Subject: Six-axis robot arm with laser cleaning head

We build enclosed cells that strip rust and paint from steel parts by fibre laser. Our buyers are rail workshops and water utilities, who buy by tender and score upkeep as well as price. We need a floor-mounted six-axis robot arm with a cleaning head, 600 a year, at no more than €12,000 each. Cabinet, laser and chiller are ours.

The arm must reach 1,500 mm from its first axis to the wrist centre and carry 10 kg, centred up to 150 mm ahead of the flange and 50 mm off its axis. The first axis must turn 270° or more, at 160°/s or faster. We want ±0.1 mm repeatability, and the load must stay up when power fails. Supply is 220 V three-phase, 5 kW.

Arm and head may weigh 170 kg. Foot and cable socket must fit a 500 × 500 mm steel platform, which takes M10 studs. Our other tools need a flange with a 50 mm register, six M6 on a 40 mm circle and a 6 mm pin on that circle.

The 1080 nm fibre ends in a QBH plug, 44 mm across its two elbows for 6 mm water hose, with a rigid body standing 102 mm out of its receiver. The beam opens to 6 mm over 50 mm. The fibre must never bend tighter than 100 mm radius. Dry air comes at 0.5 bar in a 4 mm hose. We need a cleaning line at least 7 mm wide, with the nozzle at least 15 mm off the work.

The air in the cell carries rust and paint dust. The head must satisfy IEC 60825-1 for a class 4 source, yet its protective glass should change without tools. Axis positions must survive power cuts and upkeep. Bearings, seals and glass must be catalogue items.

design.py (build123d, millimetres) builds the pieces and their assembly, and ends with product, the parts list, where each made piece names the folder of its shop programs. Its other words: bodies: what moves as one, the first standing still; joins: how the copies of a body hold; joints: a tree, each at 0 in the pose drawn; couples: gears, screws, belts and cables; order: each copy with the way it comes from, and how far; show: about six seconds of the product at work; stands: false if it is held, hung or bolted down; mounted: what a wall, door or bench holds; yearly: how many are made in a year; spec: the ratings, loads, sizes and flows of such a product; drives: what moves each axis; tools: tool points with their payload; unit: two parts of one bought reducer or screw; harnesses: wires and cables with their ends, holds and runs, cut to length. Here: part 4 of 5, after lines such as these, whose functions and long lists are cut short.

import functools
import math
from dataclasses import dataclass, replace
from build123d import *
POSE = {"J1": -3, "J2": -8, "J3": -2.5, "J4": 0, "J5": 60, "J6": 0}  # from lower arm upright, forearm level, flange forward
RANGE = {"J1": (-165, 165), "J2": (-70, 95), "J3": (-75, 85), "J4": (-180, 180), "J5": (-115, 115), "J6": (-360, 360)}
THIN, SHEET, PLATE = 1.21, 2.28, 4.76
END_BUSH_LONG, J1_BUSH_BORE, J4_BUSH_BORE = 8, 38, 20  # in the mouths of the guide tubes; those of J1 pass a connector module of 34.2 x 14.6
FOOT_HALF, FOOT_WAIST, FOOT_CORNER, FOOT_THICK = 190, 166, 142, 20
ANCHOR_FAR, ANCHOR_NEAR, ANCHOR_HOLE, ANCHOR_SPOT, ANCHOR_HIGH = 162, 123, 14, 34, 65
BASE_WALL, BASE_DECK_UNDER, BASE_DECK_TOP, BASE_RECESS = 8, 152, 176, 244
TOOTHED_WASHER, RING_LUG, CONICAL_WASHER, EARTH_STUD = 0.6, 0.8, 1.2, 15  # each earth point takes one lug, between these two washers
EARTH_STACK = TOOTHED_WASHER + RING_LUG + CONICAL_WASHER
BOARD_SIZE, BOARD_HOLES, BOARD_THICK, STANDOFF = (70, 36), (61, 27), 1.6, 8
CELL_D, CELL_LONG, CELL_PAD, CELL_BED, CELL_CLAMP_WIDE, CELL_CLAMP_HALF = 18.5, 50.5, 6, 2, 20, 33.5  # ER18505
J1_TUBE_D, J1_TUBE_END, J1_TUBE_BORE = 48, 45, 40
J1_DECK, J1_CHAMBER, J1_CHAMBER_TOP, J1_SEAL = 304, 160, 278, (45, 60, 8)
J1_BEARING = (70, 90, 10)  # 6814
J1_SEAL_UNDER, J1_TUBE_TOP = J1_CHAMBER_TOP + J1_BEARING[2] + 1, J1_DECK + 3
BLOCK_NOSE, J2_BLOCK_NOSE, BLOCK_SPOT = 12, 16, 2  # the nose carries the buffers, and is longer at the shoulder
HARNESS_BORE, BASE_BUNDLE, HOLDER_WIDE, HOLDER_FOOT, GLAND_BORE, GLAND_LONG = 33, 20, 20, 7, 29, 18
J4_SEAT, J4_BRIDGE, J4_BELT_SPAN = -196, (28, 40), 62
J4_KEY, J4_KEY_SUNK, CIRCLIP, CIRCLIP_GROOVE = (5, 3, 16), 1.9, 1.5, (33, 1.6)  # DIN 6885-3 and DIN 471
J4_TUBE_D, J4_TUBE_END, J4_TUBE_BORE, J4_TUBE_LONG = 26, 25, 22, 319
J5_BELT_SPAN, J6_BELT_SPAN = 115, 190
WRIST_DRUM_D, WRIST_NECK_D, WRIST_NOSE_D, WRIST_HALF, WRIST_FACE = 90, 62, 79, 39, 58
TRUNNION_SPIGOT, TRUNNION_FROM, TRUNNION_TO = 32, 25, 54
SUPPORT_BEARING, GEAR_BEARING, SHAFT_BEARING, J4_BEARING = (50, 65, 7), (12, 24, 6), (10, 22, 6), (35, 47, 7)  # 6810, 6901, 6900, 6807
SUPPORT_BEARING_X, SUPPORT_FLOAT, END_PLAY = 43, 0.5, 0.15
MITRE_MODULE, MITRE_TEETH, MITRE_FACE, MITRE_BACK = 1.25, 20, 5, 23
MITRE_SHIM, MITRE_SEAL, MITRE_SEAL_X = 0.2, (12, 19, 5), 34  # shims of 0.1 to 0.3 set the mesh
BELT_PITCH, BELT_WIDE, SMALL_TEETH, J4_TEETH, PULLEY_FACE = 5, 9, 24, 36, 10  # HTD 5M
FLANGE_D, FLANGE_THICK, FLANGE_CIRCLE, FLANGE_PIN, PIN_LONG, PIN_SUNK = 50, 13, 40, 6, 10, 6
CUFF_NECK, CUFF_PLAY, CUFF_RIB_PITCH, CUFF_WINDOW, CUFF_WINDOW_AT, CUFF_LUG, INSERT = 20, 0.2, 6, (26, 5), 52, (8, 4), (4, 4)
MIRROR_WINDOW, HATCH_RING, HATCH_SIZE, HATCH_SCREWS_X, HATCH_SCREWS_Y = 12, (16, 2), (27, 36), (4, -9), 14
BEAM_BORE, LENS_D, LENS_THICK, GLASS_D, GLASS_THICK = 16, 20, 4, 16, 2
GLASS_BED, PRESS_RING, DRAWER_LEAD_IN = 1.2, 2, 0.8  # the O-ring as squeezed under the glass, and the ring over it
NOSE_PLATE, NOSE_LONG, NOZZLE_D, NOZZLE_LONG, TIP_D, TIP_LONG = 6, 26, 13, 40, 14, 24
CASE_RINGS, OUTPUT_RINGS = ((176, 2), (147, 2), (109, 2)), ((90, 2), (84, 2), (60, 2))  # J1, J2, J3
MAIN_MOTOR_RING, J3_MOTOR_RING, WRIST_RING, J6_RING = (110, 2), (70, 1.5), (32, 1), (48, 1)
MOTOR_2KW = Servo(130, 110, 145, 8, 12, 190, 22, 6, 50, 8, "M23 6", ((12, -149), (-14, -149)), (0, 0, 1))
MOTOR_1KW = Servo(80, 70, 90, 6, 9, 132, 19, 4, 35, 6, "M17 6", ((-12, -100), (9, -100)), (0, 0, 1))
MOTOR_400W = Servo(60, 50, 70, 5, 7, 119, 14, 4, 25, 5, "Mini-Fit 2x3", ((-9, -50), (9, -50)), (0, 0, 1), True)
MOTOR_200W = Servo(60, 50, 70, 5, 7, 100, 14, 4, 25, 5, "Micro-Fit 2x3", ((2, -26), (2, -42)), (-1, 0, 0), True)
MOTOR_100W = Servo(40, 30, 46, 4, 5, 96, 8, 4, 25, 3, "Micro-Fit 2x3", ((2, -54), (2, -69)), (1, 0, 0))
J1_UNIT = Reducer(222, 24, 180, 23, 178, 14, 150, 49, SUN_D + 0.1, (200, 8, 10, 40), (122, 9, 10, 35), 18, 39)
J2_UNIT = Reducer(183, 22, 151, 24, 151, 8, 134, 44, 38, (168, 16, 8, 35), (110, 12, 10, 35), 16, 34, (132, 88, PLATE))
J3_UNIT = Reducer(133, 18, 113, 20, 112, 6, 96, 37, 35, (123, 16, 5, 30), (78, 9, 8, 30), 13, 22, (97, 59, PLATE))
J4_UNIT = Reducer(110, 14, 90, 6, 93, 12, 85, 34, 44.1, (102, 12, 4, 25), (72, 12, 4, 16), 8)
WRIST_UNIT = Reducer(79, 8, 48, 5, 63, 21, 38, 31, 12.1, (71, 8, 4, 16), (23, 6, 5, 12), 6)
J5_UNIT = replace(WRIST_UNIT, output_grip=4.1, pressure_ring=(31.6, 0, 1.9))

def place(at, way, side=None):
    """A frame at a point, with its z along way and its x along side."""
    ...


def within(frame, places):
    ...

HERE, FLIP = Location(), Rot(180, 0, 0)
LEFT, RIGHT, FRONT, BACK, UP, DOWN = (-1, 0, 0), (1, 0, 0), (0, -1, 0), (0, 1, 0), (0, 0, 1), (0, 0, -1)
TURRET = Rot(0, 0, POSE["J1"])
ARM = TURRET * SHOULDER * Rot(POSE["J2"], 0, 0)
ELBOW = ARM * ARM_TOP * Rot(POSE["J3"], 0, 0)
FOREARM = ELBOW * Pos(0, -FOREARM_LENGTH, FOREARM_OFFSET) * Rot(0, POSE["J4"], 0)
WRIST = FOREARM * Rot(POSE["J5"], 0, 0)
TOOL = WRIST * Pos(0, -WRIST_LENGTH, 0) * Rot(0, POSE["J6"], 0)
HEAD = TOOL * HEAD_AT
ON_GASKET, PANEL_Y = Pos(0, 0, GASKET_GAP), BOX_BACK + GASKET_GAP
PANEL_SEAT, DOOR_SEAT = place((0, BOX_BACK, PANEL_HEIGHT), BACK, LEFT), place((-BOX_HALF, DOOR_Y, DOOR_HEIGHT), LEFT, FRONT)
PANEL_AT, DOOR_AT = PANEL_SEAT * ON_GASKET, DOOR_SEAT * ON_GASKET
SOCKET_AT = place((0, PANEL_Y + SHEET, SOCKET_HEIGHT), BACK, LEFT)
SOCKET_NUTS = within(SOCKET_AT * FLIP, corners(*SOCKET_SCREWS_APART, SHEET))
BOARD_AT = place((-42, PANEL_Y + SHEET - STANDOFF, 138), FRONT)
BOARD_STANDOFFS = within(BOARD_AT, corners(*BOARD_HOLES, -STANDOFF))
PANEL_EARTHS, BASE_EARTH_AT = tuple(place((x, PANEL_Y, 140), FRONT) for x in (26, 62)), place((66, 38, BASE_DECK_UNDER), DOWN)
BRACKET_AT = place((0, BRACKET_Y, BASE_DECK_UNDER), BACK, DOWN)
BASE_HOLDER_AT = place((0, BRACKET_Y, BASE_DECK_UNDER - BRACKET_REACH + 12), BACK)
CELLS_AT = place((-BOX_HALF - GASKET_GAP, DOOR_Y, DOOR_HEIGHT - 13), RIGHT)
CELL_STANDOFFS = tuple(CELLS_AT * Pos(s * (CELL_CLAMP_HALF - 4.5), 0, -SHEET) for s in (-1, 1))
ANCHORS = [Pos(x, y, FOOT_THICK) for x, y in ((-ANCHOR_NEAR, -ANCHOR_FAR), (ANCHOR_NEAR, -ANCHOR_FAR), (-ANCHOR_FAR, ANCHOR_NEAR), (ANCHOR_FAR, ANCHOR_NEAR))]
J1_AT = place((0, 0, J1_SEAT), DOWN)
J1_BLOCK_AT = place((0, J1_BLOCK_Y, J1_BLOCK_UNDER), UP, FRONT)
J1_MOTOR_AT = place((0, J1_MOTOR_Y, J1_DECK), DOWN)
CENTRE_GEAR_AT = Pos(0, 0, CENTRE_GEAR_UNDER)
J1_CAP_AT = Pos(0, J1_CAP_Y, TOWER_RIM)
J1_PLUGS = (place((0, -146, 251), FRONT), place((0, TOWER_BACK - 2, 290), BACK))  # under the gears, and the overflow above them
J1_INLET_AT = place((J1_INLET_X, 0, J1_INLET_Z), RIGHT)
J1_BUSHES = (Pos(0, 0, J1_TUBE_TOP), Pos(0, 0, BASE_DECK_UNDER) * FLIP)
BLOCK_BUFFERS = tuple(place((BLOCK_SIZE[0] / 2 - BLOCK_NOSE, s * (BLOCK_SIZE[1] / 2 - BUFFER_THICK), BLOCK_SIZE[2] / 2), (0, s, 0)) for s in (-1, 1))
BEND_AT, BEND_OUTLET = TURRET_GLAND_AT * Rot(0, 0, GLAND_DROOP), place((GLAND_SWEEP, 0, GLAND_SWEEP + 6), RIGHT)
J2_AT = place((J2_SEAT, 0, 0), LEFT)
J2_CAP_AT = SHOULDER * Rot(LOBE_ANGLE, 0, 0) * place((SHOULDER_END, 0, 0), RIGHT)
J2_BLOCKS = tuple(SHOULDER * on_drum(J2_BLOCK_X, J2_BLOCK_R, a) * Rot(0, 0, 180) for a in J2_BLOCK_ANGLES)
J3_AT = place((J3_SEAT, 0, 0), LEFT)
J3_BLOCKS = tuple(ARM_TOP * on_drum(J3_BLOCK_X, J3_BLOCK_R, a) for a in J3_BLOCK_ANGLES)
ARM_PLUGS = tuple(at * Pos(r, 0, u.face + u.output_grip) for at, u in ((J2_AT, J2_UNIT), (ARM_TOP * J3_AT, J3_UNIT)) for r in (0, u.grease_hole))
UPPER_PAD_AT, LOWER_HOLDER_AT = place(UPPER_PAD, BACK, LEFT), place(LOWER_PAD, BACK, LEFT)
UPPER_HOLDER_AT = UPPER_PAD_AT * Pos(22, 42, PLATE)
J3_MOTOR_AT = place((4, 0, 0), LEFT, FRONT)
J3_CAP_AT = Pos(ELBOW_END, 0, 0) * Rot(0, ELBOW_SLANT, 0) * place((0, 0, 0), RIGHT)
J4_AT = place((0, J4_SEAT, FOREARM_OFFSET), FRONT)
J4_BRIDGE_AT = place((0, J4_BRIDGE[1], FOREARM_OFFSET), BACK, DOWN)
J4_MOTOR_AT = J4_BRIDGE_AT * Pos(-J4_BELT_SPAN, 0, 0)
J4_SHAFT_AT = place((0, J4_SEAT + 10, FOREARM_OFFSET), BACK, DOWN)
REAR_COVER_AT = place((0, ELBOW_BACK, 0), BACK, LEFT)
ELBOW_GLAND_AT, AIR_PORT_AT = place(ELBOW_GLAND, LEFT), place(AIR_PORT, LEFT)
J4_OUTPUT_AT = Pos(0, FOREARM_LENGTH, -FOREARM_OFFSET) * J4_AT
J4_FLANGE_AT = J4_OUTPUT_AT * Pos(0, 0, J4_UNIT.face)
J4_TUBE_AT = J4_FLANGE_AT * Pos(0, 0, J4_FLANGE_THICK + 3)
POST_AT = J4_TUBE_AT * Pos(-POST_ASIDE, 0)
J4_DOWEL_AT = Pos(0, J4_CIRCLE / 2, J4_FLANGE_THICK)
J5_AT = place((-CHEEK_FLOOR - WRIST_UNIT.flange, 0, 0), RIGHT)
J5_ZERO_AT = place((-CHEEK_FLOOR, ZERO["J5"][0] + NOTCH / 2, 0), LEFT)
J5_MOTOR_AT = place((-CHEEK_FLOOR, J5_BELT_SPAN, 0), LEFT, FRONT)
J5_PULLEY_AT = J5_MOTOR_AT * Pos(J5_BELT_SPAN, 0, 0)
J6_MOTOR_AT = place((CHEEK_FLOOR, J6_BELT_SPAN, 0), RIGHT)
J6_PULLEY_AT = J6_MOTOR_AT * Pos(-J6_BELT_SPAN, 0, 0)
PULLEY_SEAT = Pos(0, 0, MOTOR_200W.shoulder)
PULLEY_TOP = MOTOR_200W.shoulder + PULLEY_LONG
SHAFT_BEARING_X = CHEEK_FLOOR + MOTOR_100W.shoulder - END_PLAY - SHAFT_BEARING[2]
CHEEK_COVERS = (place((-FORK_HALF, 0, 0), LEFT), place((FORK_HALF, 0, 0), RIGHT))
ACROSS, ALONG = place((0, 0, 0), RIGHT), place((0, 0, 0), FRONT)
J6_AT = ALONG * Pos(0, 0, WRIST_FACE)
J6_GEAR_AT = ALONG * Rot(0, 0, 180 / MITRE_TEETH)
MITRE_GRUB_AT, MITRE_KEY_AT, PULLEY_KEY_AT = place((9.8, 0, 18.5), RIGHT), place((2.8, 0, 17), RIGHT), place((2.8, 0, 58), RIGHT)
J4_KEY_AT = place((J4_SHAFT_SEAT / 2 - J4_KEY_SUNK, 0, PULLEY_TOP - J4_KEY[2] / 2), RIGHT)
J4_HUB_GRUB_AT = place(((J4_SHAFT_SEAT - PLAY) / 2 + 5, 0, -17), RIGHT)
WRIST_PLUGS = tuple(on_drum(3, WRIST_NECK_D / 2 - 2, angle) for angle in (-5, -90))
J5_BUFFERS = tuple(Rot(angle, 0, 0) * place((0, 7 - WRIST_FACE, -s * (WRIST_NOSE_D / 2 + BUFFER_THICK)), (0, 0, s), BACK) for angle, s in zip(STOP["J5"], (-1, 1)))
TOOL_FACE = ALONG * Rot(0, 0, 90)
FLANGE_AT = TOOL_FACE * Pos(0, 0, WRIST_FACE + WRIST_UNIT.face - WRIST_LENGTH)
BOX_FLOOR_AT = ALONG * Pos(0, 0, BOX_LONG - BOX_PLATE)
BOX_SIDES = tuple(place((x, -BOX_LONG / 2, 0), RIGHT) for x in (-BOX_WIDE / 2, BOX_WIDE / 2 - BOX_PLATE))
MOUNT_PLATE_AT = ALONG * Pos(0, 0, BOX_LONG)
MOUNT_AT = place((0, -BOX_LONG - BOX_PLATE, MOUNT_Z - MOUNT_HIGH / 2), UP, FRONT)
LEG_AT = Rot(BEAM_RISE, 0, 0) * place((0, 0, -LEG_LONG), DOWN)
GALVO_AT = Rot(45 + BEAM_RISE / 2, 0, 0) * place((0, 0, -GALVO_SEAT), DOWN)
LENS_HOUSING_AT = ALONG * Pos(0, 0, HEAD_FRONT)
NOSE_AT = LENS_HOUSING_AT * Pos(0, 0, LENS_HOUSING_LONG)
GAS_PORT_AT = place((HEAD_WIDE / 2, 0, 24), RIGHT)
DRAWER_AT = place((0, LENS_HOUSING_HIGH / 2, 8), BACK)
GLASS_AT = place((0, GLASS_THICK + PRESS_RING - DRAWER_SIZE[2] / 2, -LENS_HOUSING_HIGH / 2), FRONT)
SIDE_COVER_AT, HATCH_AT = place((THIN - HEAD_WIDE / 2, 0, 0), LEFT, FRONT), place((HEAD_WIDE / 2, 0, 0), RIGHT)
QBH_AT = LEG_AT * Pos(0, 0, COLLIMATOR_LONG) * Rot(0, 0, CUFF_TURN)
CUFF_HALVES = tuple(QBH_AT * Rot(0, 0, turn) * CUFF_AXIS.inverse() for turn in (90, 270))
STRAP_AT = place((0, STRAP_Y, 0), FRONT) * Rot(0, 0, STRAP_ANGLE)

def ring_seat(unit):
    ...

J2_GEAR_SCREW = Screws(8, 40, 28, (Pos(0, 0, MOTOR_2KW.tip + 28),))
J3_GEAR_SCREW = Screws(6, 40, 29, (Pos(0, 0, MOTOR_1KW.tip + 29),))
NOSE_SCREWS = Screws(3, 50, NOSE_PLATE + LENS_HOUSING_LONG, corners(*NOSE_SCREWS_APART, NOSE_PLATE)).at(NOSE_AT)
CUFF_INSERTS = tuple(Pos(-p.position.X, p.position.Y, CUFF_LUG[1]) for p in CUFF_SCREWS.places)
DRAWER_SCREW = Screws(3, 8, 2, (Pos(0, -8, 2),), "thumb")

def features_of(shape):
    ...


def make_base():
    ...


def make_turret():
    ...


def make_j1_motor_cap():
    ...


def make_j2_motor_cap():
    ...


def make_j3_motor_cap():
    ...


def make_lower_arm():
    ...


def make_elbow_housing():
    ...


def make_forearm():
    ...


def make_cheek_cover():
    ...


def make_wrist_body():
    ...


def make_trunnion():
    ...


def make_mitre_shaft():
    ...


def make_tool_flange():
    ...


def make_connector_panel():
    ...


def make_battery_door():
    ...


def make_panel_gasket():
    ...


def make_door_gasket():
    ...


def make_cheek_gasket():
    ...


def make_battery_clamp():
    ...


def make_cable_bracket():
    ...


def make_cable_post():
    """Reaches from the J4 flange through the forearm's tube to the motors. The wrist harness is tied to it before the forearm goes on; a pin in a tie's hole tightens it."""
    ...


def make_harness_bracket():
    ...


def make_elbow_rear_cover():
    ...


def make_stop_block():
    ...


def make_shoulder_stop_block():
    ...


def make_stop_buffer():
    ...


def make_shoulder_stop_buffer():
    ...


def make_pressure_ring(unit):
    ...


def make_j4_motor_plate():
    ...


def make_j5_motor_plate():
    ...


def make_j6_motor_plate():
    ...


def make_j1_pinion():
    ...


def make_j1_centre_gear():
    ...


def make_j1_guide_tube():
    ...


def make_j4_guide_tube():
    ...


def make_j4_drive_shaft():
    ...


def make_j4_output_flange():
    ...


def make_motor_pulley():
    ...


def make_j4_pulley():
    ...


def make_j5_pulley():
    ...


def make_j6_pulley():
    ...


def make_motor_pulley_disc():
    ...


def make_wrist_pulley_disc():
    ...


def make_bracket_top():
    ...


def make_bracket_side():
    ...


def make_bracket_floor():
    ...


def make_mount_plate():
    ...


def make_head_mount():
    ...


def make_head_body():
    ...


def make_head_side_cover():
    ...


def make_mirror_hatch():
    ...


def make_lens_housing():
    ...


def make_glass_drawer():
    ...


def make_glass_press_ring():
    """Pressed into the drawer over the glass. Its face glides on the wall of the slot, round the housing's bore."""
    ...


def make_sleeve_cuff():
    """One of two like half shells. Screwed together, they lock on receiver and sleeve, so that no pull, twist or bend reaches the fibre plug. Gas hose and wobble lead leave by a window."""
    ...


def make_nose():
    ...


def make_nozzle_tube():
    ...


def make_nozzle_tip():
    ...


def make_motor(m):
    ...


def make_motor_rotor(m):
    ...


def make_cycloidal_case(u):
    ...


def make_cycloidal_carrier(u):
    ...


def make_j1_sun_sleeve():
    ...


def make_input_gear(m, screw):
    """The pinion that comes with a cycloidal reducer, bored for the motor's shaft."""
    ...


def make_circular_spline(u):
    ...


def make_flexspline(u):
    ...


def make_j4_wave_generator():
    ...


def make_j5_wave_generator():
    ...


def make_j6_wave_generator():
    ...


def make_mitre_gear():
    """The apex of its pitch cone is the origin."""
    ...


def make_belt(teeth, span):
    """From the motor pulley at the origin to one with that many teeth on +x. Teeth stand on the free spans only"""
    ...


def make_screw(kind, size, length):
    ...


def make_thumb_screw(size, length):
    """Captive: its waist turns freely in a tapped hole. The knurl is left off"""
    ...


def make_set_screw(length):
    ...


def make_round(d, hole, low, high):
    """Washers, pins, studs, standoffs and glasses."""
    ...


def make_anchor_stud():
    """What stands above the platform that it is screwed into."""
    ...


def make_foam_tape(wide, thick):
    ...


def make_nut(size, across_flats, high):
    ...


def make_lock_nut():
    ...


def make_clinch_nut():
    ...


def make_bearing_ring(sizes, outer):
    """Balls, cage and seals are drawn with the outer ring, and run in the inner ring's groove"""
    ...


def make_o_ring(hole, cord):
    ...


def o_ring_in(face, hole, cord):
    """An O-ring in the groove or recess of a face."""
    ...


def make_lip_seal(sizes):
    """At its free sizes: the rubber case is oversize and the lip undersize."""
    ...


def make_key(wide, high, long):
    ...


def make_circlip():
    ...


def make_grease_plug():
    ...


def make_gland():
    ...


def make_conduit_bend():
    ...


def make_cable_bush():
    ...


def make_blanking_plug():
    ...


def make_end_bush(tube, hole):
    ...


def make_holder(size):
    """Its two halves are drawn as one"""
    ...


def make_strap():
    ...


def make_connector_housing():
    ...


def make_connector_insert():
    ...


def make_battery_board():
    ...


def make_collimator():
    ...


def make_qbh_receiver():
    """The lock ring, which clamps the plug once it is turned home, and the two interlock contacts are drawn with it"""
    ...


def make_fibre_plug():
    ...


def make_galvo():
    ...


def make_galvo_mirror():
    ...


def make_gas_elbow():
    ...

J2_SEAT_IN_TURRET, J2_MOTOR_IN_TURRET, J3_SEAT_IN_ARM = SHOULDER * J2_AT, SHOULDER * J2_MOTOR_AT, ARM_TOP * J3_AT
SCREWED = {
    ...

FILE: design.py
    "nose": ("tool", HEAD, NOSE_SCREWS),
    "drawer": ("tool", HEAD * LENS_HOUSING_AT * DRAWER_AT, DRAWER_SCREW),
}


def screws(size, length, kind="ISO4762"):
    screw = make_thumb_screw(size, length) if kind == "thumb" else make_screw(kind, size, length)
    return [frame * p * screw for _, frame, s in SCREWED.values() if (s.kind, s.size, s.length) == (kind, size, length) for p in s.places]


J1_MOTOR, J2_MOTOR, J3_MOTOR = TURRET * J1_MOTOR_AT, TURRET * J2_MOTOR_IN_TURRET, ELBOW * J3_MOTOR_AT
J4_MOTOR, J5_MOTOR, J6_MOTOR = ELBOW * J4_MOTOR_AT, FOREARM * J5_MOTOR_AT, FOREARM * J6_MOTOR_AT
DISC_SEAT = Pos(0, 0, PULLEY_TOP)

GREASE_PLUGS = [*within(TURRET, J1_PLUGS), *within(ARM, ARM_PLUGS), *within(WRIST, WRIST_PLUGS), J1_INLET_AT]
SHOULDER_BLOCKS, STOP_BLOCKS = within(TURRET, J2_BLOCKS), [*within(ARM, J3_BLOCKS), J1_BLOCK_AT]
SHOULDER_BUFFERS = [block * at * Pos(J2_BLOCK_NOSE / 2, 0) for block in SHOULDER_BLOCKS for at in BLOCK_BUFFERS]
BUFFERS = [*(block * at * Pos(BLOCK_NOSE / 2, 0) for block in STOP_BLOCKS for at in BLOCK_BUFFERS), *within(FOREARM, J5_BUFFERS)]
EARTH_POINTS = [*PANEL_EARTHS, BASE_EARTH_AT, ARM * UPPER_PAD_AT * Pos(0, 0, PLATE)]
MITRE_GEARS = within(WRIST, (ACROSS, J6_GEAR_AT))
DRAWER = HEAD * LENS_HOUSING_AT * DRAWER_AT

if __name__ == "__main__":
    assembly = Compound(children=[
        HERE * make_base(),  # Base-1
        *[p * Pos(0, 0, ANCHOR_HIGH - FOOT_THICK) * make_anchor_stud() for p in ANCHORS],  # Anchor stud
        *[p * make_round(30, 10.5, 0, 2.5) for p in ANCHORS],  # Anchor washer
        *[p * Pos(0, 0, 2.5) * make_nut(10, 16, 8.4) for p in ANCHORS],  # Anchor nut
        PANEL_SEAT * make_panel_gasket(),  # Panel gasket-1
        PANEL_AT * make_connector_panel(),  # Connector panel-1
        *[p * make_clinch_nut() for p in SOCKET_NUTS],  # Clinch nut
        SOCKET_AT * make_connector_housing(),  # Connector housing-1
        SOCKET_AT * make_connector_insert(),  # Connector insert-1
        *[p * make_round(4.2, 3, 0, STANDOFF) for p in BOARD_STANDOFFS + CELL_STANDOFFS],  # Standoff
        BOARD_AT * make_battery_board(),  # Battery board-1
        *[at * Pos(0, 0, -SHEET) * make_round(5, 0, 0, EARTH_STUD) for at in PANEL_EARTHS],  # Earth stud
        *[at * make_round(10, 5.3, 0, TOOTHED_WASHER) for at in EARTH_POINTS],  # Toothed washer
        *[at * Pos(0, 0, TOOTHED_WASHER + RING_LUG) * make_round(11, 5.3, 0, CONICAL_WASHER) for at in EARTH_POINTS],  # Conical washer
        *[at * Pos(0, 0, EARTH_STACK) * make_lock_nut() for at in PANEL_EARTHS],  # Earth nut
        BRACKET_AT * make_cable_bracket(),  # Cable bracket-1
        BASE_HOLDER_AT * make_holder(BASE_BUNDLE),  # Base cable clamp-1
        DOOR_SEAT * make_door_gasket(),  # Door gasket-1
        DOOR_AT * make_battery_door(),  # Battery door-1
        *[CELLS_AT * place((s * CELL_D / 2, -CELL_LONG / 2, CELL_BED + CELL_D / 2), BACK) * make_round(CELL_D, 0, 0, CELL_LONG) for s in (-1, 1)],  # Battery cell
        *[CELLS_AT * Pos(0, s * (CELL_LONG + CELL_PAD) / 2, 0) * make_foam_tape(CELL_PAD, CELL_PAD) for s in (-1, 1)],  # Cell pad
        CELLS_AT * make_foam_tape(50, CELL_BED + 1),  # Cell bed-1
        CELLS_AT * make_battery_clamp(),  # Battery clamp-1
        Pos(0, 0, BASE_DECK_UNDER) * make_j1_guide_tube(),  # J1 guide tube-1
        *[at * make_end_bush(J1_TUBE_BORE, J1_BUSH_BORE) for at in J1_BUSHES],  # J1 end bush
        J1_AT * make_cycloidal_carrier(J1_UNIT),  # J1 reducer carrier-1
        TURRET * J1_AT * make_cycloidal_case(J1_UNIT),  # J1 reducer case-1
        TURRET * J1_AT * Pos(0, 0, -J1_UNIT.pilot_long / 2) * make_o_ring(*CASE_RINGS[0]),  # J1 O-ring-1
        o_ring_in(J1_AT * Pos(0, 0, J1_UNIT.face) * FLIP, *OUTPUT_RINGS[0]),  # J1 output O-ring-1
        TURRET * CENTRE_GEAR_AT * make_j1_sun_sleeve(),  # J1 sun sleeve-1
        TURRET * CENTRE_GEAR_AT * make_j1_centre_gear(),  # J1 centre gear-1
        TURRET * Pos(0, 0, J1_CHAMBER_TOP) * make_bearing_ring(J1_BEARING, False),  # J1 bearing inner ring-1
        TURRET * Pos(0, 0, J1_CHAMBER_TOP) * make_bearing_ring(J1_BEARING, True),  # J1 bearing outer ring-1
        TURRET * make_turret(),  # Turret-1
        TURRET * Pos(0, 0, J1_SEAL_UNDER) * make_lip_seal(J1_SEAL),  # J1 lip seal-1
        J1_MOTOR * make_motor(MOTOR_2KW),  # Main motor-1
        J1_MOTOR * make_motor_rotor(MOTOR_2KW),  # Main motor rotor-1
        J1_MOTOR * make_j1_pinion(),  # J1 pinion-1
        J1_MOTOR * Pos(0, 0, MOTOR_2KW.tip + 0.5) * make_round(28, 9, 0, 3),  # Pinion washer-1
        TURRET * J1_CAP_AT * make_j1_motor_cap(),  # J1 motor cap-1
        TURRET * BEND_AT * make_conduit_bend(),  # Conduit bend-1
        TURRET * J2_SEAT_IN_TURRET * make_cycloidal_case(J2_UNIT),  # J2 reducer case-1
        TURRET * J2_SEAT_IN_TURRET * Pos(0, 0, -J2_UNIT.pilot_long / 2) * make_o_ring(*CASE_RINGS[1]),  # J2 O-ring-1
        o_ring_in(ARM * J2_AT * Pos(0, 0, J2_UNIT.face) * FLIP, *OUTPUT_RINGS[1]),  # J2 output O-ring-1
        ARM * J2_AT * make_cycloidal_carrier(J2_UNIT),  # J2 reducer carrier-1
        J2_MOTOR * make_motor(MOTOR_2KW),  # Main motor-2
        J2_MOTOR * make_motor_rotor(MOTOR_2KW),  # Main motor rotor-2
        *[o_ring_in(at * FLIP, *MAIN_MOTOR_RING) for at in (J1_MOTOR, J2_MOTOR)],  # Main motor O-ring
        J2_MOTOR * make_input_gear(MOTOR_2KW, J2_GEAR_SCREW),  # J2 input gear-1
        TURRET * J2_CAP_AT * make_j2_motor_cap(),  # J2 motor cap-1
        *[at * make_shoulder_stop_block() for at in SHOULDER_BLOCKS],  # Shoulder stop block
        *[at * make_shoulder_stop_buffer() for at in SHOULDER_BUFFERS],  # Shoulder stop buffer
        *[at * make_stop_block() for at in STOP_BLOCKS],  # Stop block
        *[at * make_stop_buffer() for at in BUFFERS],  # Stop buffer
        *[at * make_grease_plug() for at in GREASE_PLUGS],  # Grease plug
        ARM * make_lower_arm(),  # Lower arm-1
        ARM * J2_AT * ring_seat(J2_UNIT) * make_pressure_ring(J2_UNIT),  # J2 pressure ring-1
        ARM * J3_SEAT_IN_ARM * ring_seat(J3_UNIT) * make_pressure_ring(J3_UNIT),  # J3 pressure ring-1
        ARM * UPPER_PAD_AT * make_harness_bracket(),  # Harness bracket-1
        *[ARM * at * make_holder(HARNESS_BORE) for at in (LOWER_HOLDER_AT, UPPER_HOLDER_AT)],  # Conduit clamp
        ARM * J3_SEAT_IN_ARM * make_cycloidal_carrier(J3_UNIT),  # J3 reducer carrier-1
        ELBOW * J3_AT * make_cycloidal_case(J3_UNIT),  # J3 reducer case-1
        ELBOW * J3_AT * Pos(0, 0, -J3_UNIT.pilot_long / 2) * make_o_ring(*CASE_RINGS[2]),  # J3 O-ring-1
        o_ring_in(ARM * J3_SEAT_IN_ARM * Pos(0, 0, J3_UNIT.face) * FLIP, *OUTPUT_RINGS[2]),  # J3 output O-ring-1
        ELBOW * make_elbow_housing(),  # Elbow housing-1
        J3_MOTOR * make_motor(MOTOR_1KW),  # J3 motor-1
        J3_MOTOR * make_motor_rotor(MOTOR_1KW),  # J3 motor rotor-1
        o_ring_in(J3_MOTOR * FLIP, *J3_MOTOR_RING),  # J3 motor O-ring-1
        J3_MOTOR * make_input_gear(MOTOR_1KW, J3_GEAR_SCREW),  # J3 input gear-1
        ELBOW * J3_CAP_AT * make_j3_motor_cap(),  # J3 motor cap-1
        ELBOW * ELBOW_GLAND_AT * make_gland(),  # Conduit gland-1
        ELBOW * AIR_PORT_AT * make_grease_plug(),  # Air port plug-1
        ELBOW * J4_AT * make_circular_spline(J4_UNIT),  # J4 circular spline-1
        ELBOW * J4_AT * make_j4_wave_generator(),  # J4 wave generator-1
        FOREARM * J4_OUTPUT_AT * make_flexspline(J4_UNIT),  # J4 flexspline-1
        ELBOW * J4_SHAFT_AT * make_j4_drive_shaft(),  # J4 drive shaft-1
        ELBOW * J4_BRIDGE_AT * FLIP * Pos(0, 0, SUPPORT_FLOAT) * make_bearing_ring(J4_BEARING, False),  # J4 bearing inner ring-1
        ELBOW * J4_BRIDGE_AT * FLIP * Pos(0, 0, SUPPORT_FLOAT) * make_bearing_ring(J4_BEARING, True),  # J4 bearing outer ring-1
        ELBOW * J4_BRIDGE_AT * make_j4_motor_plate(),  # J4 motor plate-1
        ELBOW * J4_BRIDGE_AT * PULLEY_SEAT * make_j4_pulley(),  # J4 pulley-1
        ELBOW * J4_BRIDGE_AT * J4_KEY_AT * make_key(*J4_KEY),  # J4 key-1
        ELBOW * J4_BRIDGE_AT * DISC_SEAT * make_circlip(),  # J4 circlip-1
        J4_MOTOR * make_motor(MOTOR_400W),  # J4 motor-1
        J4_MOTOR * make_motor_rotor(MOTOR_400W),  # J4 motor rotor-1
        *[at * PULLEY_SEAT * make_motor_pulley() for at in (J4_MOTOR, J5_MOTOR)],  # Motor pulley
        *[at * DISC_SEAT * make_motor_pulley_disc() for at in (J4_MOTOR, J5_MOTOR)],  # Motor pulley disc
        J4_MOTOR * make_belt(J4_TEETH, J4_BELT_SPAN),  # J4 belt-1
        ELBOW * REAR_COVER_AT * make_elbow_rear_cover(),  # Elbow rear cover-1
        FOREARM * J4_FLANGE_AT * make_j4_output_flange(),  # J4 output flange-1
        FOREARM * J4_TUBE_AT * FLIP * make_j4_guide_tube(),  # J4 guide tube-1
        FOREARM * J4_TUBE_AT * make_cable_bush(),  # Cable bush-1
        FOREARM * J4_TUBE_AT * FLIP * Pos(0, 0, J4_TUBE_LONG) * make_end_bush(J4_TUBE_BORE, J4_BUSH_BORE),  # J4 end bush-1
        FOREARM * POST_AT * make_cable_post(),  # Cable post-1
        FOREARM * make_forearm(),  # Forearm-1
        FOREARM * J5_ZERO_AT * make_blanking_plug(),  # Blanking plug-1
        FOREARM * STRAP_AT * make_strap(),  # Sleeve strap-1
        J5_MOTOR * make_motor(MOTOR_200W),  # J5 motor-1
        J5_MOTOR * make_motor_rotor(MOTOR_200W),  # J5 motor rotor-1
        J5_MOTOR * make_j5_motor_plate(),  # J5 motor plate-1
        J5_MOTOR * make_belt(SMALL_TEETH, J5_BELT_SPAN),  # J5 belt-1
        FOREARM * J5_PULLEY_AT * PULLEY_SEAT * make_j5_pulley(),  # J5 pulley-1
        FOREARM * J5_PULLEY_AT * make_j5_wave_generator(),  # J5 wave generator-1
        FOREARM * J5_AT * make_circular_spline(WRIST_UNIT),  # J5 circular spline-1
        WRIST * J5_AT * make_flexspline(WRIST_UNIT),  # J5 flexspline-1
        J6_MOTOR * make_motor(MOTOR_100W),  # J6 motor-1
        J6_MOTOR * make_motor_rotor(MOTOR_100W),  # J6 motor rotor-1
        J6_MOTOR * make_j6_motor_plate(),  # J6 motor plate-1
        J6_MOTOR * Rot(0, 0, 180) * make_belt(SMALL_TEETH, J6_BELT_SPAN),  # J6 belt-1
        *[at * PULLEY_SEAT * make_j6_pulley() for at in (J6_MOTOR, WRIST * J6_PULLEY_AT)],  # J6 pulley
        *[at * DISC_SEAT * make_wrist_pulley_disc() for at in (FOREARM * J5_PULLEY_AT, J6_MOTOR, WRIST * J6_PULLEY_AT)],  # Wrist pulley disc
        *[FOREARM * at * make_cheek_gasket() for at in CHEEK_COVERS],  # Cheek gasket
        *[FOREARM * at * ON_GASKET * make_cheek_cover() for at in CHEEK_COVERS],  # Cheek cover
        WRIST * make_wrist_body(),  # Wrist body-1
        WRIST * J5_AT * ring_seat(J5_UNIT) * make_pressure_ring(J5_UNIT),  # J5 pressure ring-1
        *[o_ring_in(WRIST * at, *WRIST_RING) for at in (J5_AT * Pos(0, 0, WRIST_UNIT.face) * FLIP, ACROSS * Pos(0, 0, WRIST_HALF))],  # Wrist O-ring
        o_ring_in(WRIST * J6_AT, *J6_RING),  # J6 O-ring-1
        FOREARM * ACROSS * Pos(0, 0, SUPPORT_BEARING_X) * make_bearing_ring(SUPPORT_BEARING, True),  # J5 bearing outer ring-1
        WRIST * ACROSS * Pos(0, 0, SUPPORT_BEARING_X) * make_bearing_ring(SUPPORT_BEARING, False),  # J5 bearing inner ring-1
        WRIST * ACROSS * make_trunnion(),  # Trunnion-1
        WRIST * ACROSS * Pos(0, 0, TRUNNION_FROM) * make_bearing_ring(GEAR_BEARING, True),  # Gear bearing outer ring-1
        WRIST * ACROSS * Pos(0, 0, TRUNNION_FROM) * make_bearing_ring(GEAR_BEARING, False),  # Gear bearing inner ring-1
        WRIST * ACROSS * Pos(0, 0, SHAFT_BEARING_X) * make_bearing_ring(SHAFT_BEARING, True),  # Shaft bearing outer ring-1
        WRIST * ACROSS * Pos(0, 0, SHAFT_BEARING_X) * make_bearing_ring(SHAFT_BEARING, False),  # Shaft bearing inner ring-1
        WRIST * ACROSS * make_mitre_shaft(),  # Mitre shaft-1
        WRIST * ACROSS * Pos(0, 0, MITRE_SEAL_X) * make_lip_seal(MITRE_SEAL),  # Mitre shaft seal-1
        *[at * make_key(2, 2, 10) for at in (WRIST * ACROSS * PULLEY_KEY_AT, *(gear * MITRE_KEY_AT for gear in MITRE_GEARS))],  # Key
        *[at * make_round(14, 8, MITRE_BACK, MITRE_BACK + MITRE_SHIM) for at in MITRE_GEARS],  # Mitre shim
        *[at * make_mitre_gear() for at in MITRE_GEARS],  # Mitre gear
        *[at * make_set_screw(5) for at in (*(gear * MITRE_GRUB_AT for gear in MITRE_GEARS), ELBOW * J4_AT * J4_HUB_GRUB_AT)],  # Set screw M4x5
        WRIST * J6_GEAR_AT * make_j6_wave_generator(),  # J6 wave generator-1
        WRIST * J6_AT * make_circular_spline(WRIST_UNIT),  # J6 circular spline-1
        TOOL * FLANGE_AT * Pos(0, 0, -WRIST_UNIT.face) * make_flexspline(WRIST_UNIT),  # J6 flexspline-1
        TOOL * FLANGE_AT * make_tool_flange(),  # Tool flange-1
        *[at * Pos(0, 0, -PIN_SUNK) * make_round(FLANGE_PIN, 0, 0, PIN_LONG) for at in (TOOL * TOOL_FACE * Pos(FLANGE_CIRCLE / 2, 0), FOREARM * J4_FLANGE_AT * J4_DOWEL_AT)],  # Dowel pin
        TOOL * ALONG * make_bracket_top(),  # Bracket top-1
        *[TOOL * at * make_bracket_side() for at in BOX_SIDES],  # Bracket side
        TOOL * BOX_FLOOR_AT * make_bracket_floor(),  # Bracket floor-1
        TOOL * MOUNT_PLATE_AT * make_mount_plate(),  # Mount plate-1
        TOOL * MOUNT_AT * make_head_mount(),  # Head mount-1
        HEAD * make_head_body(),  # Head body-1
        HEAD * SIDE_COVER_AT * make_head_side_cover(),  # Head side cover-1
        HEAD * HATCH_AT * make_mirror_hatch(),  # Mirror hatch-1
        o_ring_in(HEAD * HATCH_AT, *HATCH_RING),  # Hatch O-ring-1
        HEAD * LEG_AT * make_collimator(),  # Collimator-1
        HEAD * LEG_AT * make_round(18, 0, 0, LENS_THICK),  # Collimator lens-1
        HEAD * QBH_AT * make_qbh_receiver(),  # QBH receiver-1
        HEAD * QBH_AT * make_fibre_plug(),  # Fibre plug-1
        *[HEAD * at * make_sleeve_cuff() for at in CUFF_HALVES],  # Sleeve cuff
        *[HEAD * at * p * make_round(INSERT[0], 3, -INSERT[1], 0) for at in CUFF_HALVES for p in CUFF_INSERTS],  # Cuff insert
        HEAD * GALVO_AT * make_galvo(),  # Wobble motor-1
        HEAD * GALVO_AT * make_galvo_mirror(),  # Wobble mirror-1
        HEAD * LENS_HOUSING_AT * Pos(0, 0, -1.6) * make_round(LENS_D, 0, -LENS_THICK, 0),  # Focus lens-1
        HEAD * LENS_HOUSING_AT * Pos(0, 0, -0.8) * make_o_ring(16, 2),  # Lens O-ring-1
        HEAD * LENS_HOUSING_AT * make_lens_housing(),  # Lens housing-1
        DRAWER * make_glass_drawer(),  # Glass drawer-1
        DRAWER * GLASS_AT * make_round(GLASS_D, 0, 0, GLASS_THICK),  # Cover glass-1
        DRAWER * GLASS_AT * Pos(0, 0, -GLASS_BED / 2) * make_o_ring(13, 1.5),  # Glass O-ring-1
        DRAWER * GLASS_AT * Pos(0, 0, GLASS_THICK) * make_glass_press_ring(),  # Glass press ring-1
        HEAD * LENS_HOUSING_AT * GAS_PORT_AT * make_gas_elbow(),  # Gas elbow-1
        HEAD * NOSE_AT * make_nose(),  # Nose-1
        HEAD * NOSE_AT * Pos(0, 0, NOSE_LONG) * make_nozzle_tube(),  # Nozzle tube-1
        HEAD * NOSE_AT * Pos(0, 0, NOSE_LONG + NOZZLE_LONG) * make_nozzle_tip(),  # Nozzle tip-1
        *screws(3, 8),  # Screw M3x8
        *screws(3, 50),  # Screw M3x50
        *screws(4, 10),  # Screw M4x10
        *screws(4, 12),  # Screw M4x12
        *screws(4, 16),  # Screw M4x16
        *screws(4, 25),  # Screw M4x25
        *screws(4, 40),  # Screw M4x40
        *screws(5, 12),  # Screw M5x12
        *screws(5, 20),  # Screw M5x20
        *screws(5, 30),  # Screw M5x30
        *screws(6, 16),  # Screw M6x16
        *screws(6, 20),  # Screw M6x20
        *screws(6, 25),  # Screw M6x25
        *screws(6, 40),  # Screw M6x40
        *screws(8, 25),  # Screw M8x25
        *screws(8, 30),  # Screw M8x30
        *screws(8, 35),  # Screw M8x35
        *screws(8, 40),  # Screw M8x40
        *screws(10, 35),  # Screw M10x35
        *screws(10, 40),  # Screw M10x40
        *screws(3, 8, "thumb"),  # Thumb screw M3x8
        *screws(3, 6, "ISO7380"),  # Button screw M3x6
        *screws(4, 10, "ISO7380"),  # Button screw M4x10
        *screws(5, 10, "ISO7380"),  # Button screw M5x10
        *screws(8, 20, "ISO7380"),  # Button screw M8x20
    ])


# ================================================================ product
def point(frame, *at):
    return [round(v, 3) for v in (frame * Pos(*at or (0, 0, 0))).position]


def way(frame, direction=UP):
    return [round(v, 7) for v in (frame * Pos(*direction)).position - frame.position]


def threads_of(shape):
    return [{"male": f.kind == "male", "d": f.d, "pitch": f.detail[0], "from": point(p), "to": point(p, 0, 0, -f.depth)}
            for f in features_of(shape) if f.kind in ("tap", "male") for p in f.places]


def screw_piece(s):
    return {"ISO4762": "Screw", "ISO7380": "Button screw", "thumb": "Thumb screw"}[s.kind] + f" M{s.size}x{s.length}"


SCREW_COPIES = {}
for _joint, (_, _, _screws) in SCREWED.items():
    _before = sum(c.startswith(screw_piece(_screws) + "-") for copies in SCREW_COPIES.values() for c in copies)
    SCREW_COPIES[_joint] = [f"{screw_piece(_screws)}-{_before + k + 1}" for k in range(len(_screws.places))]


def copies(name, count):
    return [f"{name}-{k + 1}" for k in range(count)]


def made(name, material, finish, make=None):
    return {name: {"folder": name.lower().replace(" ", "_"), "material": material, "finish": finish, **listed_threads(make)}}


def listed_threads(make, *sizes):
    found = threads_of(make(*sizes)) if make and __name__ == "__main__" else []
    return {"threads": found} if found else {}


def bought(name, sold_as, grams, finish, *make, material="steel"):
    return {name: {"bought": sold_as, "grams": grams, "finish": finish, "material": material, **listed_threads(*make or [None])}}


def servo(name, motor, rating, grams):
    battery_free = motor in (MOTOR_200W, MOTOR_100W)  # J5 and J6, whose plugs are parted for a new J4 belt
    sold_as = f"AC servo motor {motor.frame} frame 220 V {rating}, 17-bit absolute encoder" + " with battery-free turn counter" * battery_free + ", flying leads" * motor.leads
    return bought(name, sold_as, round(0.8 * grams), "black paint") | bought(f"{name} rotor", sold_as, round(0.2 * grams), "steel", make_motor_rotor, motor)


RED, BLACK, PURPLE, SILVER, CAP = "#c4112f paint", "black paint", "#7b2c9c anodised aluminium", "aluminium", "black plastic"

ALU, CAST_ALU, STEEL_SHEET, C45, ALLOY, CASE_STEEL = "aluminium 6061-T6", "aluminium A356", "steel DC01", "steel C45", "alloy steel 42CrMo4", "case-hardening steel 16MnCr5"
ALU_SHEET, S355 = "aluminium 5052-H32", "structural steel S355"
J1_RATIO, J2_RATIO, J3_RATIO, J4_RATIO, J5_RATIO, J6_RATIO = 32.54, 121, 107.67, 50, 80, 50
J1_REDUCER = f"hollow cycloidal reducer RV-50C {J1_RATIO}:1 with angular main bearings"
J2_REDUCER = f"cycloidal reducer RV-60N {J2_RATIO}:1 with angular main bearings"
J3_REDUCER = f"cycloidal reducer RV-25N {J3_RATIO}:1 with angular main bearings"
J4_REDUCER = f"hollow strain wave reducer size 25 {J4_RATIO}:1 with crossed roller bearing"
J5_REDUCER = f"strain wave reducer size 17 {J5_RATIO}:1 with input shaft and crossed roller bearing"
J6_REDUCER = f"strain wave reducer size 17 {J6_RATIO}:1 with input shaft and crossed roller bearing"
CONNECTOR = "modular heavy-duty connector size 24B, bulkhead housing, frame with leading PE, crimp modules 2 x 3 x 40 A, 2 x 6 x 16 A, 12 x 10 A and 36 x 4 A"
GALVO, COLLIMATOR = "galvanometer motor 15 V with mirror and position encoder", "collimator barrel f 50, 1080 nm, M20x1"
O_RINGS = {**{f"J{k}": sizes for k, sizes in enumerate(CASE_RINGS, 1)}, **{f"J{k} output": sizes for k, sizes in enumerate(OUTPUT_RINGS, 1)},
           "Main motor": MAIN_MOTOR_RING, "J3 motor": J3_MOTOR_RING, "Wrist": WRIST_RING, "J6": J6_RING, "Hatch": HATCH_RING}

PIECES = (
    made("Base", "cast iron", BLACK) | made("Turret", "ductile iron", RED) | made("Lower arm", CAST_ALU, RED)
    | made("Elbow housing", CAST_ALU, RED) | made("Forearm", CAST_ALU, RED) | made("Wrist body", CAST_ALU, RED)
    | made("J1 motor cap", "ABS V0", CAP) | made("J2 motor cap", "ABS V0", CAP) | made("J3 motor cap", "ABS V0", CAP) | made("Cheek cover", "ABS V0", CAP)
    | made("Connector panel", STEEL_SHEET, BLACK) | made("Battery door", STEEL_SHEET, BLACK) | made("Battery clamp", STEEL_SHEET, "zinc steel")
    | made("Cable bracket", "mild steel S235", "zinc steel") | made("Harness bracket", "mild steel S235", RED) | made("Elbow rear cover", ALU_SHEET, RED)
    | made("J4 motor plate", "mild steel S235", "zinc steel") | made("J5 motor plate", "mild steel S235", "zinc steel") | made("J6 motor plate", "mild steel S235", "zinc steel")
    | made("Motor pulley disc", STEEL_SHEET, "zinc steel") | made("Wrist pulley disc", STEEL_SHEET, "zinc steel") | made("Cable post", ALU, SILVER)
    | bought("Panel gasket", "self-adhesive sealing strip NBR 10 x 1", 7.6, "black rubber", material="rubber NBR")
    | bought("Door gasket", "self-adhesive sealing strip NBR 10 x 1", 4.5, "black rubber", material="rubber NBR") | made("Cheek gasket", "rubber NBR", "black rubber")
    | made("Battery board", "FR4", "green plastic") | made("Stop block", C45, "blackened steel") | made("Stop buffer", "TPU", "black rubber")
    | made("Shoulder stop block", C45, "blackened steel") | made("Shoulder stop buffer", "TPU", "black rubber")
    | made("J2 pressure ring", S355, "zinc steel") | made("J3 pressure ring", S355, "zinc steel") | made("J5 pressure ring", S355, "zinc steel")
    | made("J1 pinion", CASE_STEEL, "steel") | made("J1 centre gear", CASE_STEEL, "steel") | made("J1 guide tube", C45, "blackened steel")
    | made("J4 guide tube", ALU, SILVER) | made("J4 drive shaft", C45, "blackened steel") | made("J4 output flange", ALU, RED)
    | made("Motor pulley", ALU, SILVER) | made("J4 pulley", ALU, SILVER) | made("J5 pulley", ALU, SILVER) | made("J6 pulley", ALU, SILVER)
    | made("Trunnion", C45, "blackened steel") | made("Mitre shaft", ALLOY, "steel") | made("Tool flange", C45, "blackened steel")
    | made("Bracket top", ALU, SILVER) | made("Bracket side", ALU, SILVER) | made("Bracket floor", ALU, SILVER) | made("Mount plate", ALU, SILVER) | made("Head mount", ALU, SILVER)
    | made("Head body", ALU, PURPLE) | made("Lens housing", ALU, PURPLE) | made("Glass drawer", ALU, PURPLE) | made("Nose", ALU, PURPLE, make_nose)
    | made("Head side cover", ALU_SHEET, PURPLE) | made("Mirror hatch", ALU_SHEET, PURPLE) | made("Glass press ring", "PTFE", "white plastic") | made("Sleeve cuff", "PA6-GF30", "#9a9c9c plastic")
    | made("Nozzle tube", "stainless steel 303", "stainless steel", make_nozzle_tube) | made("Nozzle tip", "copper", "copper", make_nozzle_tip)
    | servo("Main motor", MOTOR_2KW, "2 kW 6.4 N m 3000 rpm, 24 V brake 9 N m", 8200)
    | servo("J3 motor", MOTOR_1KW, "1 kW 3.2 N m 3000 rpm, 24 V brake 3.8 N m", 3300)
    | servo("J4 motor", MOTOR_400W, "400 W 1.27 N m 3000 rpm, 24 V brake 1.5 N m", 1500)
    | servo("J5 motor", MOTOR_200W, "200 W 0.64 N m 3000 rpm, 24 V brake 1.5 N m", 1200)
    | servo("J6 motor", MOTOR_100W, "100 W 0.32 N m 3000 rpm, 24 V brake 0.35 N m", 650)
    | bought("J1 reducer case", J1_REDUCER, 6000, "steel") | bought("J1 reducer carrier", J1_REDUCER, 7800, "steel", make_cycloidal_carrier, J1_UNIT)
    | bought("J1 sun sleeve", J1_REDUCER, 800, "steel", make_j1_sun_sleeve)
    | bought("J2 reducer case", J2_REDUCER, 2600, "steel") | bought("J2 reducer carrier", J2_REDUCER, 6300, "steel", make_cycloidal_carrier, J2_UNIT)
    | bought("J2 input gear", J2_REDUCER, 330, "steel")
    | bought("J3 reducer case", J3_REDUCER, 1250, "steel") | bought("J3 reducer carrier", J3_REDUCER, 2550, "steel", make_cycloidal_carrier, J3_UNIT)
    | bought("J3 input gear", J3_REDUCER, 230, "steel")
    | bought("J4 circular spline", J4_REDUCER, 650, "steel") | bought("J4 flexspline", J4_REDUCER, 480, "steel", make_flexspline, J4_UNIT)
    | bought("J4 wave generator", J4_REDUCER, 310, "steel", make_j4_wave_generator)
    | bought("J5 circular spline", J5_REDUCER, 400, "blackened steel") | bought("J5 flexspline", J5_REDUCER, 200, "steel", make_flexspline, WRIST_UNIT)
    | bought("J5 wave generator", J5_REDUCER, 80, "steel", make_j5_wave_generator)
    | bought("J6 circular spline", J6_REDUCER, 400, "blackened steel") | bought("J6 flexspline", J6_REDUCER, 200, "steel", make_flexspline, WRIST_UNIT)
    | bought("J6 wave generator", J6_REDUCER, 100, "steel")
    | bought("J4 belt", "toothed belt HTD 275-5M-9", 10, "black rubber", material="rubber")
    | bought("J5 belt", "toothed belt HTD 350-5M-9", 12, "black rubber", material="rubber")
    | bought("J6 belt", "toothed belt HTD 500-5M-9", 17, "black rubber", material="rubber")
    | bought("Mitre gear", "hardened mitre bevel gear, module 1.25, 20 teeth, bore 8 with keyway", 26, "steel", make_mitre_gear)
    | bought("J1 bearing inner ring", "ball bearing 6814-2RS 70x90x10", 48, "steel") | bought("J1 bearing outer ring", "ball bearing 6814-2RS 70x90x10", 90, "steel")
    | bought("J4 bearing inner ring", "ball bearing 6807-2RS 35x47x7", 10, "steel") | bought("J4 bearing outer ring", "ball bearing 6807-2RS 35x47x7", 19, "steel")
    | bought("J5 bearing inner ring", "ball bearing 6810-2RS 50x65x7", 18, "steel") | bought("J5 bearing outer ring", "ball bearing 6810-2RS 50x65x7", 34, "steel")
    | bought("J1 lip seal", "radial shaft seal NBR 45x60x8", 12, "black rubber", material="rubber NBR")
    | bought("Mitre shaft seal", "radial shaft seal NBR 12x19x5", 2, "black rubber", material="rubber NBR")
    | bought("Grease plug", "screw plug DIN 908 M10x1 with captive NBR seal", 7, "zinc steel", make_grease_plug)
    | bought("Air port plug", "screw plug DIN 908 M10x1 with captive NBR seal", 7, "zinc steel", make_grease_plug)
    | bought("Anchor stud", "stud M10, class 10.9, of the platform", 40, "blackened steel", make_anchor_stud)
    | bought("Cell pad", "self-adhesive foam tape 6 x 6", 0.2, "black foam", material="foam") | bought("Cell bed", "self-adhesive foam tape 50 x 3", 0.8, "black foam", material="foam")
    | bought("Key", "parallel key DIN 6885 A 2x2x10", 0.3, "steel") | bought("J4 key", "low parallel key DIN 6885-3 A 5x3x16", 1.8, "steel")
    | bought("Mitre shim", "shim ring DIN 988 8x14x0.2", 0.2, "steel")
    | {"J4 circlip": {"bought": "circlip DIN 471 35x1.5", "grams": 4, "finish": "blackened steel", "material": "spring steel", "flexible": True}}
    | bought("Pinion washer", "washer DIN 440 M8", 13, "zinc steel") | bought("Anchor washer", "washer DIN 9021 M10", 12, "zinc steel")
    | bought("Toothed washer", "serrated lock washer DIN 6798 A M5", 0.3, "zinc steel") | bought("Conical washer", "conical spring washer DIN 6796 M5", 0.7, "zinc steel")
    | bought("Connector housing", CONNECTOR, 180, "grey paint", material="aluminium") | bought("Connector insert", CONNECTOR, 160, "grey plastic", material="PC")
    | bought("Battery cell", "primary lithium thionyl chloride cell ER18505 3.6 V 4 Ah with lead", 30, "blue plastic")
    | bought("Conduit gland", "conduit gland M36x1.5 with strain relief", 30, "grey plastic", make_gland, material="PA6")
    | bought("Conduit bend", "90 degree long-sweep conduit gland M36x1.5 with swivel nut and strain relief", 65, "grey plastic", make_conduit_bend, material="PA6")
    | bought("Cable bush", "split strain relief bush 22 x 10", 5, "black rubber", material="rubber NBR")
    | bought("Blanking plug", "push-in blanking plug NBR for a 6 mm hole", 0.5, "black rubber", material="rubber NBR")
    | bought("J4 end bush", "snap-in insulating end bush for tube, 22 x 20", 2, CAP, material="PA6") | bought("J1 end bush", "snap-in insulating end bush for tube, 40 x 38", 3, CAP, material="PA6")
    | bought("Base cable clamp", "two-screw cable clamp 20", 16, CAP, material="PA6")
    | bought("Conduit clamp", "two-screw conduit clamp 33", 22, CAP, material="PA6")
    | {"Sleeve strap": {"bought": "hook-and-loop webbing strap 20", "grams": 20, "finish": "black fabric", "material": "fabric", "flexible": True}}
    | bought("Collimator", COLLIMATOR, 80, "stainless steel", make_collimator) | bought("Collimator lens", COLLIMATOR, 2, "clear", material="glass")
    | bought("QBH receiver", "QBH receiver M20x1 with bayonet, lock ring and interlock contacts", 190, "stainless steel", make_qbh_receiver)
    | bought("Fibre plug", "water-cooled QBH fibre plug with two interlock rings and two push-in elbows for 6 mm hose", 240, "stainless steel")
    | bought("Wobble motor", GALVO, 35, "black paint") | bought("Wobble mirror", GALVO, 5, "chrome")
    | bought("Focus lens", "fused silica focus lens 20 x 4, f 150", 3, "clear", material="glass")
    | bought("Cover glass", "fused silica window 16 x 2", 1, "clear", material="glass")
    | bought("Gas elbow", "push-in elbow fitting M5 for 4 mm hose", 6, "nickel", make_gas_elbow, material="brass")
    | {"Shaft bearing inner ring": {"bought": "BEARING 6900"}, "Shaft bearing outer ring": {"bought": "BEARING 6900"},  # of the sealed kind, 2RS
       "Gear bearing inner ring": {"bought": "BEARING 6901"}, "Gear bearing outer ring": {"bought": "BEARING 6901"},
       "Cuff insert": {"bought": "INSERT M3x4"}, "Anchor nut": {"bought": "ISO4032 M10"}, "Clinch nut": {"bought": "CLINCH M4"},
       "Standoff": {"bought": "STANDOFF M3x8"}, "Earth stud": {"bought": f"STUD M5x{EARTH_STUD}"}, "Earth nut": {"bought": "ISO7040 M5"},
       "Set screw M4x5": {"bought": "ISO4026 M4x5"}, "Dowel pin": {"bought": "ISO2338 6x10"},
       "Lens O-ring": {"bought": "ORING 16x2"}, "Glass O-ring": {"bought": "ORING 13x1.5"}}
    | {f"{name} O-ring": {"bought": f"ORING {hole}x{cord}"} for name, (hole, cord) in O_RINGS.items()}
    | {screw_piece(s): {"bought": f"{s.kind} M{s.size}x{s.length}", "finish": "zinc steel" if s.length <= 30 or s.size <= 4 else "blackened steel"} for _, _, s in SCREWED.values()}
    | bought("Thumb screw M3x8", "captive knurled thumb screw M3x8, stainless", 2, "stainless steel", make_thumb_screw, 3, 8)
)

BODIES = {
    "base": ["Base-1"],
    "turret": ["Turret-1", "J1 reducer case-1", "J1 O-ring-1", "J1 lip seal-1", "J1 bearing outer ring-1", "Main motor-1", "Main motor-2", "J1 motor cap-1", "J2 motor cap-1", "Conduit bend-1",
               "J2 reducer case-1", "J2 O-ring-1", *copies("Main motor O-ring", 2), *copies("Shoulder stop block", 2), *copies("Shoulder stop buffer", 4), "Grease plug-1", "Grease plug-2"],
    "lower arm": ["Lower arm-1", "J2 reducer carrier-1", "J3 reducer carrier-1", *copies("Stop block", 2), "Harness bracket-1", *copies("Conduit clamp", 2),
                  "J2 output O-ring-1", "J3 output O-ring-1", "J2 pressure ring-1", "J3 pressure ring-1", *copies("Stop buffer", 4), *copies("Grease plug", 6)[2:],
                  "Toothed washer-4", "Conical washer-4"],
    "elbow": ["Elbow housing-1", "J3 reducer case-1", "J3 O-ring-1", "J3 motor-1", "J3 motor cap-1", "Conduit gland-1", "J4 circular spline-1", "J4 bearing outer ring-1",
              "J3 motor O-ring-1", "J4 motor plate-1", "J4 motor-1", "J4 belt-1", "Elbow rear cover-1", "Air port plug-1"],
    "forearm": ["Forearm-1", "J4 flexspline-1", "J4 output flange-1", "J4 guide tube-1", "Cable bush-1", "J4 end bush-1", "Sleeve strap-1", "J5 motor-1", "J5 motor plate-1", "J5 belt-1", "J5 circular spline-1",
                "J6 motor-1", "J6 motor plate-1", "J6 belt-1", "Cheek cover-1", "Cheek cover-2", *copies("Cheek gasket", 2), "J5 bearing outer ring-1",
                "Dowel pin-2", "Stop buffer-7", "Stop buffer-8", "Cable post-1", "Blanking plug-1"],
    "wrist": ["Wrist body-1", "J5 flexspline-1", "J5 bearing inner ring-1", "Trunnion-1", "Gear bearing outer ring-1", "Shaft bearing outer ring-1", "J6 circular spline-1", "Grease plug-7",
              "Grease plug-8", *copies("Wrist O-ring", 2), "J6 O-ring-1", "J5 pressure ring-1", "Mitre shaft seal-1"],
    "tool": ["Tool flange-1", "J6 flexspline-1", "Dowel pin-1", "Bracket top-1", "Bracket side-1", "Bracket side-2", "Bracket floor-1", "Mount plate-1", "Head mount-1", "Head body-1",
             "Collimator-1", "Collimator lens-1", "Fibre plug-1", "Wobble motor-1", "Focus lens-1", "Lens O-ring-1", "Lens housing-1", "Glass drawer-1", "Cover glass-1",
             "Glass O-ring-1", "Gas elbow-1", "Nose-1", "Nozzle tube-1", "Nozzle tip-1", "Glass press ring-1", "Head side cover-1", "Mirror hatch-1",
             "Hatch O-ring-1", "QBH receiver-1", *copies("Sleeve cuff", 2), *copies("Cuff insert", 4)],
    "mirror": ["Wobble mirror-1"],
    "J1 input": ["J1 sun sleeve-1", "J1 centre gear-1", "J1 bearing inner ring-1"],
    "J1 rotor": ["Main motor rotor-1", "J1 pinion-1", "Pinion washer-1"],
    "J2 rotor": ["Main motor rotor-2", "J2 input gear-1"],
    "J3 rotor": ["J3 motor rotor-1", "J3 input gear-1"],
    "J4 input": ["J4 wave generator-1", "J4 drive shaft-1", "J4 bearing inner ring-1", "J4 pulley-1", "J4 key-1", "J4 circlip-1", "Set screw M4x5-3"],
    "J4 rotor": ["J4 motor rotor-1", "Motor pulley-1", "Motor pulley disc-1"],
    "J5 input": ["J5 wave generator-1", "J5 pulley-1", "Wrist pulley disc-1"],
    "J5 rotor": ["J5 motor rotor-1", "Motor pulley-2", "Motor pulley disc-2"],
    "J6 input": ["J6 wave generator-1", "Mitre gear-2", "Set screw M4x5-2", "Key-3", "Mitre shim-2"],
    "mitre shaft": ["Mitre shaft-1", "Mitre gear-1", "Set screw M4x5-1", "Key-1", "Key-2", "Mitre shim-1", "Gear bearing inner ring-1", "Shaft bearing inner ring-1", "J6 pulley-2", "Wrist pulley disc-3"],
    "J6 rotor": ["J6 motor rotor-1", "J6 pulley-1", "Wrist pulley disc-2"],
}
for _joint, (_body, _, _) in SCREWED.items():
    BODIES[_body] += SCREW_COPIES[_joint]


def from_pose(name, ends):
    return [end - POSE[name] for end in ends]


def hinge(name, on, moves, frame, direction=UP):
    limits = {"range": from_pose(name, RANGE[name])} if name in RANGE else {}
    return {"name": name, "type": "hinge", "on": on, "moves": moves, "at": point(frame), "axis": way(frame, direction), **limits}


def rotor(name, on, frame, direction=UP):
    return hinge(name, on, name, frame, direction)


# ---------------------------------------------------------------- order of assembly
def put(what, frame=None, travel=60, direction=UP):
    step = {"put": [what] if isinstance(what, str) else list(what)}
    return step if frame is None else {**step, "from": way(frame, direction), "travel": travel}


def fasten(joint, travel=60):
    _, frame, s = SCREWED[joint]
    return put(SCREW_COPIES[joint], frame * s.places[0], travel)


def group(name, *steps):
    return {"group": name, "steps": list(steps)}


def bearing(name):
    return [f"{name} bearing outer ring-1", f"{name} bearing inner ring-1"]


def strain_wave(joint):
    return [f"{joint} {part}-1" for part in ("circular spline", "flexspline", "wave generator")]


def buffer(copy, name="Stop", seats=BUFFERS):
    return put(f"{name} buffer-{copy}", seats[copy - 1], 90)


def stop_block(copy, joint, name="Stop", seats=STOP_BLOCKS, buffers=BUFFERS):
    return [group(joint, put(f"{name} block-{copy}"), *(buffer(2 * copy - k, name, buffers) for k in (1, 0))), put(f"@{joint}", seats[copy - 1]), fasten(joint)]


def earth_washers(*numbers):
    return [put([f"{name} washer-{k}" for k in numbers], EARTH_POINTS[numbers[0] - 1]) for name in ("Toothed", "Conical")]


def mitre_gear(copy):
    at = MITRE_GEARS[copy - 1]
    return [put(f"Mitre shim-{copy}", at, 30, DOWN), put(f"Key-{copy + 1}", at * MITRE_KEY_AT, 40), put(f"Mitre gear-{copy}", at, 30, DOWN), put(f"Set screw M4x5-{copy}", at * MITRE_GRUB_AT, 40)]


J4_LINE = ELBOW * J4_AT
ORDER = [
    put("Base-1"),
    put("J1 guide tube-1", HERE), put("J1 end bush-2", FLIP, 170), put("J1 output O-ring-1", HERE, 160), *earth_washers(3), fasten("earth", 100), *stop_block(3, "base stop"),
    group("J1 reducer", put(["J1 reducer case-1", "J1 reducer carrier-1", "J1 sun sleeve-1"]), put("J1 O-ring-1", HERE), put("J1 centre gear-1", HERE), fasten("centre gear"),
          put(bearing("J1"), HERE)),
    group("turret", put("Turret-1"), put("J1 lip seal-1", J1_AT, 100), put("@J1 reducer", J1_AT, 100), fasten("J1 case")),
    put("@turret", HERE, 160), fasten("J1 output", 100), {"put": ["J1 end bush-1"], "path": [[0, 0, 9], [0, 40, 9], [0, 40, 120]]},
    put("Cable bracket-1", FLIP, 160), fasten("cable bracket", 160),
    group("J1 motor", put(["Main motor-1", "Main motor rotor-1"]), put("Main motor O-ring-1", J1_MOTOR), put("J1 pinion-1", J1_MOTOR), put("Pinion washer-1", J1_MOTOR), fasten("J1 pinion")),
    group("J2 reducer", put(["J2 reducer case-1", "J2 reducer carrier-1"]), put("J2 O-ring-1", ARM, 40, RIGHT)),
    put("@J2 reducer", ARM, 140, LEFT), fasten("J2 case", 130),
